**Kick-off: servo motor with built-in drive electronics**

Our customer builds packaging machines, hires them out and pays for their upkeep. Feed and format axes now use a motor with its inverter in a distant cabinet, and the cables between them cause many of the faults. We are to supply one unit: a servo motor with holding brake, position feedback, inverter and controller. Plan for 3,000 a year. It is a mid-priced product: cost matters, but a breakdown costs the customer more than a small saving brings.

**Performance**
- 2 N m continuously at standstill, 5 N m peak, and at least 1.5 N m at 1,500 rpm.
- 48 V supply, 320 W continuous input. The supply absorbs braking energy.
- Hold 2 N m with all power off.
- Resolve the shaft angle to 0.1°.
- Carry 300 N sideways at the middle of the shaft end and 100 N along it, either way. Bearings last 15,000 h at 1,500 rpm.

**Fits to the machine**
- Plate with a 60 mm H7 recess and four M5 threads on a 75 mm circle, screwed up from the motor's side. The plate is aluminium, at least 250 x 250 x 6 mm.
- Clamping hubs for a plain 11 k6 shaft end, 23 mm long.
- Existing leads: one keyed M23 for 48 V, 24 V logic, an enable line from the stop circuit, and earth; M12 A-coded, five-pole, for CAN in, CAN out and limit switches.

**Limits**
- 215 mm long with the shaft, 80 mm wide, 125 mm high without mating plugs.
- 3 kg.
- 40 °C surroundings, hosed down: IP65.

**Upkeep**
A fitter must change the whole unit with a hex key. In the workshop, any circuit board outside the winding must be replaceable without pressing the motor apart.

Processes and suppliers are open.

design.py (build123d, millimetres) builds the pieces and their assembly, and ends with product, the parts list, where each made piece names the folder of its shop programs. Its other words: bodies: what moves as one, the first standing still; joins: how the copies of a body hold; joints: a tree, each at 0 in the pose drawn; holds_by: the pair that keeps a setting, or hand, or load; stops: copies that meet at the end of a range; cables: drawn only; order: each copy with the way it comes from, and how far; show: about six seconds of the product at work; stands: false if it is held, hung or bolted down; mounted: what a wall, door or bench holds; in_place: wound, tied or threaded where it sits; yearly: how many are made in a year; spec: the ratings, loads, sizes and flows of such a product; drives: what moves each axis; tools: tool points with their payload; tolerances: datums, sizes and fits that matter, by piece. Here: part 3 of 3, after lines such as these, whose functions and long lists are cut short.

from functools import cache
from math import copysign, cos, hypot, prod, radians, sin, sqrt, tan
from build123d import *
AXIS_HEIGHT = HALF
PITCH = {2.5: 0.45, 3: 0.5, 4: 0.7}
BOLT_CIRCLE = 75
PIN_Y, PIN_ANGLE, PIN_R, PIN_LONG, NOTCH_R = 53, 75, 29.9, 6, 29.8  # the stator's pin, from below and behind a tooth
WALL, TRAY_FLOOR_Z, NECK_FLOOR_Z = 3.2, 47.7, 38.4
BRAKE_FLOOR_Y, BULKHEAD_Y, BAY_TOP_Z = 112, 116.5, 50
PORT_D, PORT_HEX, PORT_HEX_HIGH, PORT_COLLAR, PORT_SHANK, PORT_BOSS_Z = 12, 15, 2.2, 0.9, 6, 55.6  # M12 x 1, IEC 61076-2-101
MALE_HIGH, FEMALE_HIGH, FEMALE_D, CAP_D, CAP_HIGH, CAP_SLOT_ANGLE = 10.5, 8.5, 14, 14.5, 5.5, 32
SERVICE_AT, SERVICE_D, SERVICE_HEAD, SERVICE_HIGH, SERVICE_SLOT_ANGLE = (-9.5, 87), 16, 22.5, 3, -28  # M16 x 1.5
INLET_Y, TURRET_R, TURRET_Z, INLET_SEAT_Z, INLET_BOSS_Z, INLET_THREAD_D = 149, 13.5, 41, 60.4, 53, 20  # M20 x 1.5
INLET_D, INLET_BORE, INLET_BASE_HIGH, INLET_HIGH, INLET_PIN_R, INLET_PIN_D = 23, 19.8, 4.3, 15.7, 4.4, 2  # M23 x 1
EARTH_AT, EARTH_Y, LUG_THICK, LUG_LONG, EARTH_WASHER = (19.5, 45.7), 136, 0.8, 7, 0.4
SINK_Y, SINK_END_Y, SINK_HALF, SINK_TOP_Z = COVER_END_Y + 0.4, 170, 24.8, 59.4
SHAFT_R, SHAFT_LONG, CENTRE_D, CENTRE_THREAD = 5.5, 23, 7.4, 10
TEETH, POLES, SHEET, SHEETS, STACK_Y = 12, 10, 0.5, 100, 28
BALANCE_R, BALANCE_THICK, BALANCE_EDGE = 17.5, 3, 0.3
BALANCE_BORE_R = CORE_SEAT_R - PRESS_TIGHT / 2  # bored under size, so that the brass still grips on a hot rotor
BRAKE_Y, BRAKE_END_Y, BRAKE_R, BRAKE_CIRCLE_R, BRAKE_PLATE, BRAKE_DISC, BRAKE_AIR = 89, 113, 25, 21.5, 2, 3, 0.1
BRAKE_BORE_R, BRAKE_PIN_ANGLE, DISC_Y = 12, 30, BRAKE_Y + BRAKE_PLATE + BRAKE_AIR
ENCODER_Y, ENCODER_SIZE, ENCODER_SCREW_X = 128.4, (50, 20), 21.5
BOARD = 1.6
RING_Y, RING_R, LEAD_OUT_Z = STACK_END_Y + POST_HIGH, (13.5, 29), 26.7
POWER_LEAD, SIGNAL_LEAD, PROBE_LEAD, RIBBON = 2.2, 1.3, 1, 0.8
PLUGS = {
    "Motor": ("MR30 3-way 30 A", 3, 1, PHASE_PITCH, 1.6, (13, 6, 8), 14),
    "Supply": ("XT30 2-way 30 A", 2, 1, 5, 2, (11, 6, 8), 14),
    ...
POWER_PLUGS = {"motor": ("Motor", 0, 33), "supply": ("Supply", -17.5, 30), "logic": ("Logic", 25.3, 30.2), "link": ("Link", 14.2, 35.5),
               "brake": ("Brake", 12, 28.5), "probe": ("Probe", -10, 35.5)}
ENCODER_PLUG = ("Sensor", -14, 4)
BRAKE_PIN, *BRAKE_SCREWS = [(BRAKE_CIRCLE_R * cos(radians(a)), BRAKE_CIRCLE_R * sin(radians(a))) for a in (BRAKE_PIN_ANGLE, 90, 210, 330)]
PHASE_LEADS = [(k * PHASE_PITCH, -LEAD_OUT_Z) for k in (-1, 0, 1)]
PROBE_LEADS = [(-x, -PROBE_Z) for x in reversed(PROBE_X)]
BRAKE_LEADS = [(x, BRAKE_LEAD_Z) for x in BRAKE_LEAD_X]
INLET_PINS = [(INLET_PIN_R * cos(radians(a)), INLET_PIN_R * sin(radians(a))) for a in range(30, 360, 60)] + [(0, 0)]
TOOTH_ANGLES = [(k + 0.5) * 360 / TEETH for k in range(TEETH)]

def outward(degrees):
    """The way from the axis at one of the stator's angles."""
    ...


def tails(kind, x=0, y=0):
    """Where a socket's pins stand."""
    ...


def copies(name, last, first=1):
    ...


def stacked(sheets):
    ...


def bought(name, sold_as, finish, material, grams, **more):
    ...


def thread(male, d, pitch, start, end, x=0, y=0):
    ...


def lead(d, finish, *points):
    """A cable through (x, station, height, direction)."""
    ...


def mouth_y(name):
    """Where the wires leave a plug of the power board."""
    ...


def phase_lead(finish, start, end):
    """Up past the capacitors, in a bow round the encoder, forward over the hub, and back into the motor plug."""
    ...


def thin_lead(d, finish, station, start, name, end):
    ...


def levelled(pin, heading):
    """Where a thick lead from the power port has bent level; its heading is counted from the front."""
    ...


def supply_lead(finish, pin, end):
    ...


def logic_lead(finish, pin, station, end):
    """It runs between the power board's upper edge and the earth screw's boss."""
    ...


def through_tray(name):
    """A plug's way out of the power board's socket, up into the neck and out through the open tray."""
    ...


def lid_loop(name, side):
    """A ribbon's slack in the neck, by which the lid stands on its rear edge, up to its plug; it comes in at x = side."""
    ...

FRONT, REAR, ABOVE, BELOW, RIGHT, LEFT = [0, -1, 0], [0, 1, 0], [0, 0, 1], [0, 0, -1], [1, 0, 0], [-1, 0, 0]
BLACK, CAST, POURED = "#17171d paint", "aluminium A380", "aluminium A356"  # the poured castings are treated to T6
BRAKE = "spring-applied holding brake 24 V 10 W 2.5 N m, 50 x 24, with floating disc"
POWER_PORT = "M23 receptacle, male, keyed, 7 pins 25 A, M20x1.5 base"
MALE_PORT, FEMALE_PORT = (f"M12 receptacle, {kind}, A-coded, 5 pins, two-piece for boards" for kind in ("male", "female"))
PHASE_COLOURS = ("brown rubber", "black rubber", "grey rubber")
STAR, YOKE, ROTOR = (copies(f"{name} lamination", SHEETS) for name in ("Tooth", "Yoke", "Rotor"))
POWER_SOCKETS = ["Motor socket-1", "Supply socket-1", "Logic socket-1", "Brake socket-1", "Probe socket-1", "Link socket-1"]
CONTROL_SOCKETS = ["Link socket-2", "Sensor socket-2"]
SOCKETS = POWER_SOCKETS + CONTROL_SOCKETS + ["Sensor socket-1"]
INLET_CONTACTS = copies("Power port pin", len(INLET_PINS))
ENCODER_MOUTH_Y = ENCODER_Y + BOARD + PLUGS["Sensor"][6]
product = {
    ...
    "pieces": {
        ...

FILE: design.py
        **bought("Wave spring", "wave spring 27.4 x 22 x 0.3, free height 3, 50 N at 1.5", "blackened steel", "spring steel", 0.5, flexible=True),
        **bought("Key", "parallel key DIN 6885 A 5 x 5 x 10", "steel", "steel C45", 1.8),
        **bought("Brake body", BRAKE, "zinc steel", "steel", 225, threads=[thread(False, 3, PITCH[3], BRAKE_END_Y - BRAKE_Y, BRAKE_END_Y - BRAKE_Y - 8, x, -z)
            for x, z in BRAKE_SCREWS]),
        **bought("Brake disc", BRAKE, "blackened steel", "steel", 15),
        **bought("Brake hub", "square hub 19.5 x 12 for a holding brake, bore 14 with keyway", "blackened steel", "steel C45", 18),
        **bought("Shim", "shim ring DIN 988 25 x 35 x 0.5", "steel", "spring steel", 1.8),
        **bought("Transistor", "MOSFET BSC040N10NS5 100 V 100 A", "black plastic", "epoxy", 0.1),
        **bought("Power port base", POWER_PORT, BLACK, "zinc", 16, threads=[thread(True, INLET_THREAD_D, 1.5, 0, INLET_BOSS_Z - INLET_SEAT_Z)]),
        **bought("Power port shell", POWER_PORT, "nickel", "brass", 9),
        **bought("Power port pin", POWER_PORT, "gold", "brass", 0.6),
        **bought("Male port base", MALE_PORT, BLACK, "brass", 4, threads=[thread(True, PORT_D, 1, 0, -PORT_SHANK)]),
        **bought("Male port barrel", MALE_PORT, "nickel", "brass", 2),
        **bought("Male port pin", MALE_PORT, "gold", "brass", 0.1),
        **bought("Male insert", MALE_PORT, "black plastic", "PA6", 0.7),
        **bought("Female insert", FEMALE_PORT, "black plastic", "PA6", 1.5),
        **bought("Female port", FEMALE_PORT, BLACK, "brass", 6, inside="nickel",
                 threads=[thread(True, PORT_D, 1, 0, -PORT_SHANK), thread(False, PORT_D, 1, FEMALE_HIGH, 2)]),
        **bought("Port cap", "M12x1 protective screw cap", "#17171d plastic", "PA6", 1.2, threads=[thread(True, PORT_D, 1, 0, -5)]),
        **bought("Service plug", "blanking plug M16x1.5", "#17171d plastic", "PA6", 2, threads=[thread(True, SERVICE_D, 1.5, 0, -5)]),
        **bought("Earth lug", "ring lug M3 for 1.5 mm2", "tin", "copper", 0.5),
        **bought("Earth washer", "serrated lock washer DIN 6798 A 3.2", "zinc steel", "spring steel", 0.05),
        **bought("Drive rivet", "round-head grooved pin ISO 8746 2 x 4", "blackened steel", "steel", 0.15),

        **{name: piece for kind, (sold_as, *_, size, _) in PLUGS.items() for part, finish in (("socket", "#e8e2d0 plastic"), ("plug", "#d9b23a plastic"))
           for name, piece in bought(f"{kind} {part}", f"connector {part} {sold_as}", finish, "PA6", round(prod(size) / 600, 1)).items()},
        # The earth screw has its lock washer; these and the tie screws have a locking patch on the thread (DIN 267-28)
        "Cover screw": {"bought": "ISO4762 M4x12", "finish": "blackened steel"},
        "Brake screw": {"bought": "ISO4762 M3x10"},
        "Lid screw": {"bought": "ISO7045 M4x10", "finish": "blackened steel"},
        "Power board screw": {"bought": "ISO7045 M3x6"},
        "Sink screw": {"bought": "ISO4762 M3x8"},
        "Earth screw": {"bought": "ISO7045 M3x6"},
        "Board screw": {"bought": "ISO7045 M2.5x6"},
        "Dowel": {"bought": "ISO2338 3x8"},
        "Stator pin": {"bought": "ISO2338 3x6"},
        "Brake pin": {"bought": "ISO2338 3x6"},
        "Seat seal": {"bought": "ORING 34.5x1.5"},
        "Spigot seal": {"bought": "ORING 59.5x1.5"},
        "Power port seal": {"bought": "ORING 20x1.5"},
        "Port seal": {"bought": "ORING 12x1"},
        "Service seal": {"bought": "ORING 16x1.2"},
    },
    "bodies": {
        "frame": ["Front shield-1"],
        "rotor": ["Shaft-1", *ROTOR, *copies("Magnet", POLES), "Rotor band-1", *copies("Balance ring", 2), "Front bearing inner-1", "Rear bearing inner-1",
                  "Shaft ring-1", "Key-1", "Brake hub-1", "Hub ring-1", "Magnet holder-1", "Encoder magnet-1"],
        "disc": ["Brake disc-1"],
    },
    "joins": [
        *[[name, "Shaft-1", "press"] for name in (*ROTOR, *copies("Balance ring", 2), "Front bearing inner-1", "Rear bearing inner-1", "Brake hub-1")],
        ["Magnet holder-1", "Shaft-1", "glue"],
        # The laminations' varnish bonds each stack when it is baked.
        *[[a, b, "glue"] for stack in (ROTOR, STAR, YOKE) for a, b in zip(stack, stack[1:])],
        # Each magnet is glued along the whole stack
        *[[name, other, how] for name in copies("Magnet", POLES)
          for other, how in ((ROTOR[0], "magnet"), ("Rotor band-1", "glue"), ("Balance ring-1", "glue"))],
        ["Encoder magnet-1", "Magnet holder-1", "glue"],
        ["Front bearing seal-1", "Front bearing outer-1", "press"],
        # The stator is shrunk in with retaining compound, which also seals its pin; hot, the pin keeps it from turning
        *[[name, "Stator housing-1", "press"] for name in (*YOKE, "Stator pin-1")],
        *[[tooth, yoke, "press"] for tooth, yoke in zip(STAR, YOKE)],
        # The yoke shuts the bobbins in on their teeth; the impregnating resin then bonds bobbins and coils.
        *[[name, STAR[0], "glue"] for name in copies("Bobbin", TEETH)],
        *[[f"Coil-{k}", other, how] for k in range(1, TEETH + 1) for other, how in ((f"Bobbin-{k}", "glue"), ("Connection ring-1", "solder"))],
        *[[name, "Power board-1", "solder"] for name in POWER_SOCKETS + copies("Transistor", 6)],
        *[[name, "Control board-1", "solder"] for name in CONTROL_SOCKETS + copies("Female insert", 2) + copies("Male port pin", 5)],
        ["Sensor socket-1", "Encoder board-1", "solder"],
        # Plugs hold by their contacts' springs, and the ports' inserts slide in on O-rings of their own; all pull out by hand
        *[[name.replace("socket", "plug"), name, "press"] for name in SOCKETS],
        *[[f"Female insert-{k}", f"Female port-{k}", "press"] for k in (1, 2)],
        ["Male insert-1", "Male port base-1", "press"],
        *[[name, "Male insert-1", "press"] for name in copies("Male port pin", 5)],
        ["Grommet-1", "Drive housing-1", "press"],
        *[[name, "Drive housing-1", "press"] for name in (*copies("Dowel", 2), "Brake pin-1")],
        *[[name, "Power port base-1", "press"] for name in INLET_CONTACTS],
        ["Power port shell-1", "Power port base-1", "press"],
        ["Male port barrel-1", "Male port base-1", "press"],
        ["Dowel-3", "Front shield-1", "press"],
        ["Dowel-4", "Stator housing-1", "press"],
        ["Thermal pad-1", "Rear cover-1", "glue"],  # by its own tack
        ["Cover gasket-1", "Rear cover-1", "glue"],
        ["Lid gasket-1", "Lid-1", "glue"],
        ["Window-1", "Lid-1", "glue"],
        ["Lid strip-1", "Lid-1", "glue"],
        ["Heat sign-1", "Lid-1", "glue"],
        ["Type label-1", "Stator housing-1", "glue"],
        ["Side label-1", "Drive housing-1", "glue"],
        ["Drive rivet-1", "Front shield-1", "press"],
        ["Drive rivet-2", "Stator housing-1", "press"],
    ],
    "joints": [{"name": "shaft", "type": "hinge", "on": "frame", "moves": "rotor", "at": [0, 0, AXIS_HEIGHT], "axis": REAR},
               {"name": "disc", "type": "slide", "on": "rotor", "moves": "disc", "at": [0, DISC_Y, AXIS_HEIGHT], "axis": REAR,
                "range": [-BRAKE_AIR, BRAKE_AIR], "holds_by": "load"}],
    "stops": [{"joint": "disc", "at": s * BRAKE_AIR, "between": ["Brake disc-1", "Brake body-1"]} for s in (-1, 1)],
    # Four coils of 20 turns a phase give 0.26 N m/A cold and 0.245 hot: 2 N m at 8.2 A and 5 N m at 21 A; 1,500 rpm induces 33 V.
    # 2 N m is the rating at standstill, at 40 C on an aluminium plate of 250 x 250 x 6: 66 W in the copper, 2.5 in the brake and 4 in the boards
    # bring the case to about 80 C and the winding to 110.  At 1,500 rpm it is 1.7 N m, and with no plate 1.5.
    # The controller folds the current back from 125 C in the winding or 85 C on the power board
    "drives": [{"joint": "shaft", "by": ["Coil-1", "Magnet-1"], "rated": 2, "peak": 5, "speed": 9000, "brake": True}],
    "tools": [{"on": "Shaft-1", "at": [0, -SHAFT_LONG / 2, AXIS_HEIGHT], "payload_kg": 30}],
    # Rails:  48 V, 7 A (20 A peak): power port, supply plug, 20 A fuse, bridge.  24 V, 1 A: power port, logic plug, 1 A fuse, converter.
    #         Both return over the port's one 0 V contact and the supply plug, so no thin lead lies beside the motor's return; two contacts are spare.
    #         12 V, 0.25 A: the power board's converter, from either rail, for the gate drivers and, over the link ribbon, the control board.
    #         12 V, 40 mA: for the limit switches, through a 60 mA limiter and a blocking diode; their return has a resettable fuse.
    #         5 V, 70 mA: an isolated converter on the control board, for the bus side of the isolated CAN transceiver.
    #         3.3 V, 0.1 A: the control board's converter, for controller and encoder; the current amplifiers have their own regulator.
    # Motor: six transistors, motor plug, three 1.5 mm2 leads to the connection ring.
    # Brake: a switch in each lead, brake plug, two leads; it opens on 24 V and is held on half of that.
    # Winding thermistor: on the connection ring, two leads, probe plug.  Encoder: sensor ribbon to the control board.
    # Stop: the machine's stop button opens the 24 V enable line (logic plug, 1 A fuse).  The brake then closes in 20 ms against its clamp diode,
    #       and the gate drivers shut down after 80 ms.  A controller that is not running leaves the brake closed and the drivers shut down.
    # Bus and limit switches: M12 ports, whose inserts are soldered in the control board.  Earth: power port to a lug with a screw of its own.
    # Braking returns its energy to the 48 V supply, whose chopper takes it.
    "cables": [
        *[phase_lead(colour, start, end) for start, end, colour in zip(PHASE_LEADS, tails(*POWER_PLUGS["motor"]), PHASE_COLOURS)],
        *[thin_lead(PROBE_LEAD, "white rubber", RING_Y + BOARD, start, "probe", end) for start, end in zip(PROBE_LEADS, tails(*POWER_PLUGS["probe"]))],
        *[thin_lead(SIGNAL_LEAD, "blue rubber", BRAKE_END_Y, start, "brake", end) for start, end in zip(BRAKE_LEADS, tails(*POWER_PLUGS["brake"]))],
        *map(supply_lead, ("red rubber", "black rubber"), INLET_PINS[2:4], tails(*POWER_PLUGS["supply"])),
        *map(logic_lead, ("white rubber", "orange rubber"), INLET_PINS[4::2], (140, 142), tails(*POWER_PLUGS["logic"])),
        lead(POWER_LEAD, "#9ab520 rubber", (INLET_PINS[5][0], INLET_Y + INLET_PINS[5][1], INLET_BOSS_Z, BELOW), levelled(INLET_PINS[5], 15),
             (EARTH_AT[0] - LUG_LONG, EARTH_Y - 1.7, EARTH_AT[1], RIGHT)),
        lead(RIBBON, "grey rubber", (POWER_PLUGS["link"][1], mouth_y("link"), POWER_PLUGS["link"][2], FRONT), *lid_loop("link", POWER_PLUGS["link"][1])),
        lead(RIBBON, "grey rubber", (ENCODER_PLUG[1], ENCODER_MOUTH_Y, ENCODER_PLUG[2], REAR), (ENCODER_PLUG[1], 139, 9, ABOVE),
             (ENCODER_PLUG[1], ENCODER_Y, 15, FRONT), (-19, BULKHEAD_Y + 2, 25, ABOVE), (-19, BULKHEAD_Y + 2, NECK_FLOOR_Z - 1, ABOVE),
             *lid_loop("sensor", -19)),
    ],
    "order": [
        *[{"group": f"wound bobbin {k}", "steps": [{"put": [f"Bobbin-{k}"]}, {"put": [f"Coil-{k}"], "in_place": "wound"}]} for k in range(1, TEETH + 1)],
        {"group": "yoke", "steps": stacked(YOKE)},
        {"group": "stator", "steps": [
            *stacked(STAR),
            *[{"put": [f"@wound bobbin {k}"], "from": outward(a), "travel": 15} for k, a in enumerate(TOOTH_ANGLES, 1)],
            {"put": ["@yoke"], "from": FRONT, "travel": 60},
            {"put": ["Connection ring-1"], "from": REAR, "travel": 10}]},
        {"group": "wound housing", "steps": [
            {"put": ["Stator housing-1"]},
            {"put": ["@stator"], "from": FRONT, "travel": 70},
            {"put": ["Stator pin-1"], "from": outward(PIN_ANGLE), "travel": 10},
            {"put": ["Spigot seal-2", "Dowel-4"], "from": REAR, "travel": 10}]},
        {"group": "rotor stack", "steps": stacked(ROTOR)},
        {"group": "rotor", "steps": [
            {"put": ["Shaft-1"]},
            *[{"put": [name], "from": REAR, "travel": 100} for name in ("Balance ring-1", "@rotor stack")],
            {"put": copies("Magnet", POLES), "from": REAR, "travel": 100},
            {"put": ["Balance ring-2"], "from": REAR, "travel": 50},
            {"put": ["Rotor band-1"], "in_place": "wound"},
            {"put": ["Key-1"], "from": RIGHT, "travel": 20},
            {"put": ["Brake hub-1"], "from": REAR, "travel": 40},
            # The ring's eyes lie over the hub's keyed corner, where the disc's square passes them.
            {"put": ["Hub ring-1"], "from": REAR, "travel": 30},
            {"put": ["Magnet holder-1"], "from": REAR, "travel": 10},
            {"put": ["Encoder magnet-1"], "from": REAR, "travel": 10}]},
        {"group": "front bearing", "steps": [
            {"put": ["Front bearing inner-1", "Front bearing outer-1"]},
            {"put": ["Front bearing seal-1"], "from": FRONT, "travel": 5}]},
        {"group": "drive housing", "steps": [
            {"put": ["Drive housing-1"]},
            {"put": copies("Dowel", 2), "from": REAR, "travel": 10},
            {"put": ["Wave spring-1", "Brake pin-1"], "from": FRONT, "travel": 100},
            {"put": ["Rear bearing inner-1", "Rear bearing outer-1"], "from": FRONT, "travel": 100},
            {"put": ["Brake body-1", "Brake disc-1"], "from": FRONT, "travel": 100},
            {"put": copies("Brake screw", 3), "from": REAR, "travel": 30}]},
        {"group": "encoder", "steps": [
            {"put": ["Encoder board-1"]},
            {"put": ["Sensor socket-1"], "from": REAR, "travel": 10}]},
        {"group": "inverter", "steps": [
            {"put": ["Power board-1"]},
            {"put": copies("Transistor", 6), "from": REAR, "travel": 10},
            {"put": POWER_SOCKETS, "from": FRONT, "travel": 10}]},
        {"group": "cover", "steps": [
            {"put": ["Rear cover-1"]},
            {"put": ["Power port seal-1"], "from": ABOVE, "travel": 10},
            {"put": ["Power port base-1", "Power port shell-1", *INLET_CONTACTS], "from": ABOVE, "travel": 15},
            {"put": ["Heat sink-1"], "from": REAR, "travel": 20},
            {"put": copies("Sink screw", 4), "from": REAR, "travel": 25},
            {"put": ["Thermal pad-1"], "from": FRONT, "travel": 25},
            {"put": ["@inverter"], "from": FRONT, "travel": 25},
            {"put": copies("Power board screw", 4), "from": FRONT, "travel": 35},
            {"put": ["Earth lug-1"], "from": FRONT, "travel": 15},
            {"put": ["Earth washer-1"], "from": FRONT, "travel": 15},
            {"put": ["Earth screw-1", "Cover gasket-1"], "from": FRONT, "travel": 15},
            {"put": ["Supply plug-1", "Logic plug-1"], "from": FRONT, "travel": 20}]},
        {"group": "front end", "steps": [
            {"put": ["Front shield-1"]},
            {"put": ["Seat seal-1"], "from": REAR, "travel": 25},
            {"put": ["@front bearing"], "from": REAR, "travel": 30},
            {"put": ["Shim-1"], "from": REAR, "travel": 20},
            {"put": ["Bore ring-1"], "from": REAR, "travel": 20},
            {"put": ["Spigot seal-1", "Dowel-3"], "from": REAR, "travel": 10},
            {"put": ["@rotor"], "from": REAR, "travel": 55},
            {"put": ["Shaft ring-1"], "from": FRONT, "travel": 35}]},
        # The drive housing stands on its rear joint, over a tube anvil that reaches through the bulkhead to the rear bearing's inner ring.
        {"put": ["@drive housing"]},
        # The stator's leads, still without plugs, go through the window first.
        {"put": ["@wound housing"], "from": FRONT, "travel": 100},
        # The brake is released for its disc to find the hub.  The ram bears on the shaft's shoulder, so the fit's force passes no balls.
        {"put": ["@front end"], "from": FRONT, "travel": 110},
        # The anvil holds the bearing a little forward, so the shaft seats before the shield; the screws close the rest against the wave spring.
        {"put": copies("Tie screw", 4), "from": FRONT, "travel": 140},
        {"put": ["Grommet-1"], "from": REAR, "travel": 30},
        {"put": ["@encoder"], "from": REAR, "travel": 15},
        {"put": [*copies("Board screw", 2), "Sensor plug-1"], "from": REAR, "travel": 15},
        {"put": ["@cover"], "from": REAR, "travel": 20},
        {"put": copies("Cover screw", 4), "from": REAR, "travel": 50},
        # The leads lie in the neck while the cover closes, and are plugged in through the open tray; no two of these plugs are alike.
        *[{"put": [f"{POWER_PLUGS[name][0]} plug-1"], "path": through_tray(name)} for name in ("brake", "probe", "motor", "link")],
        {"group": "controller", "steps": [
            {"put": ["Control board-1"]},
            {"put": CONTROL_SOCKETS, "from": BELOW, "travel": 10},
            {"put": copies("Female insert", 2), "from": ABOVE, "travel": 10},
            {"put": ["Male insert-1", *copies("Male port pin", 5)], "from": ABOVE, "travel": 10}]},
        {"group": "lid", "steps": [
            {"put": ["Lid-1"]},
            {"put": [*copies("Port seal", 3), "Window-1"], "from": ABOVE, "travel": 10},
            {"put": copies("Female port", 2), "from": ABOVE, "travel": 15},
            {"put": ["Male port base-1", "Male port barrel-1"], "from": ABOVE, "travel": 15},
            {"put": ["@controller"], "from": BELOW, "travel": 25},
            {"put": [*copies("Board screw", 6, 3), "Lid gasket-1"], "from": BELOW, "travel": 15},
            # The lid stands on its rear edge over the tray, with both sockets in view.
            {"put": [name.replace("socket", "plug") for name in CONTROL_SOCKETS], "from": BELOW, "travel": 10}]},
        {"put": ["@lid"], "from": ABOVE, "travel": 35},
        {"put": [*copies("Lid screw", 4), "Service seal-1", "Port cap-1", "Lid strip-1", "Heat sign-1"], "from": ABOVE, "travel": 35},
        {"put": ["Service plug-1"], "from": ABOVE, "travel": 25},
        {"put": ["Rating plate-1", "Type label-1", "Side label-1"], "from": RIGHT, "travel": 10},
        {"put": copies("Drive rivet", 2), "from": RIGHT, "travel": 10},
    ],
    "show": [{"light": True, "seconds": 0.5}, {"move": {"shaft": 90}, "seconds": 0.7}, {"move": {"shaft": 180}, "seconds": 0.7},
             {"move": {"shaft": 1620}, "seconds": 2.5, "steady": True}, {"move": {"shaft": 0}, "seconds": 2}],
    "stands": False,
    "mounted": ["Front shield-1"],
    "tolerances": {"Balance ring": {"features": [{"at": [BALANCE_BORE_R, 0, BALANCE_THICK / 2], "size": "H7"}]}},
    "spec": {"grams": 2700, "volts": 48, "watts": 320, "ip": 65, "size": [None, SHAFT_LONG + SINK_END_Y, AXIS_HEIGHT + INLET_SEAT_Z + INLET_HIGH],
             "mates": [["Front shield-1", f"PCD {BOLT_CIRCLE}"]],
             "loads": [{"on": "Shaft-1", "newtons": 300, "way": BELOW, "at": [0, -SHAFT_LONG / 2, AXIS_HEIGHT]},
                       {"on": "Shaft-1", "newtons": 100, "way": REAR, "at": [0, -SHAFT_LONG, AXIS_HEIGHT]}, {"joint": "shaft", "newton_metres": 5}]},
}
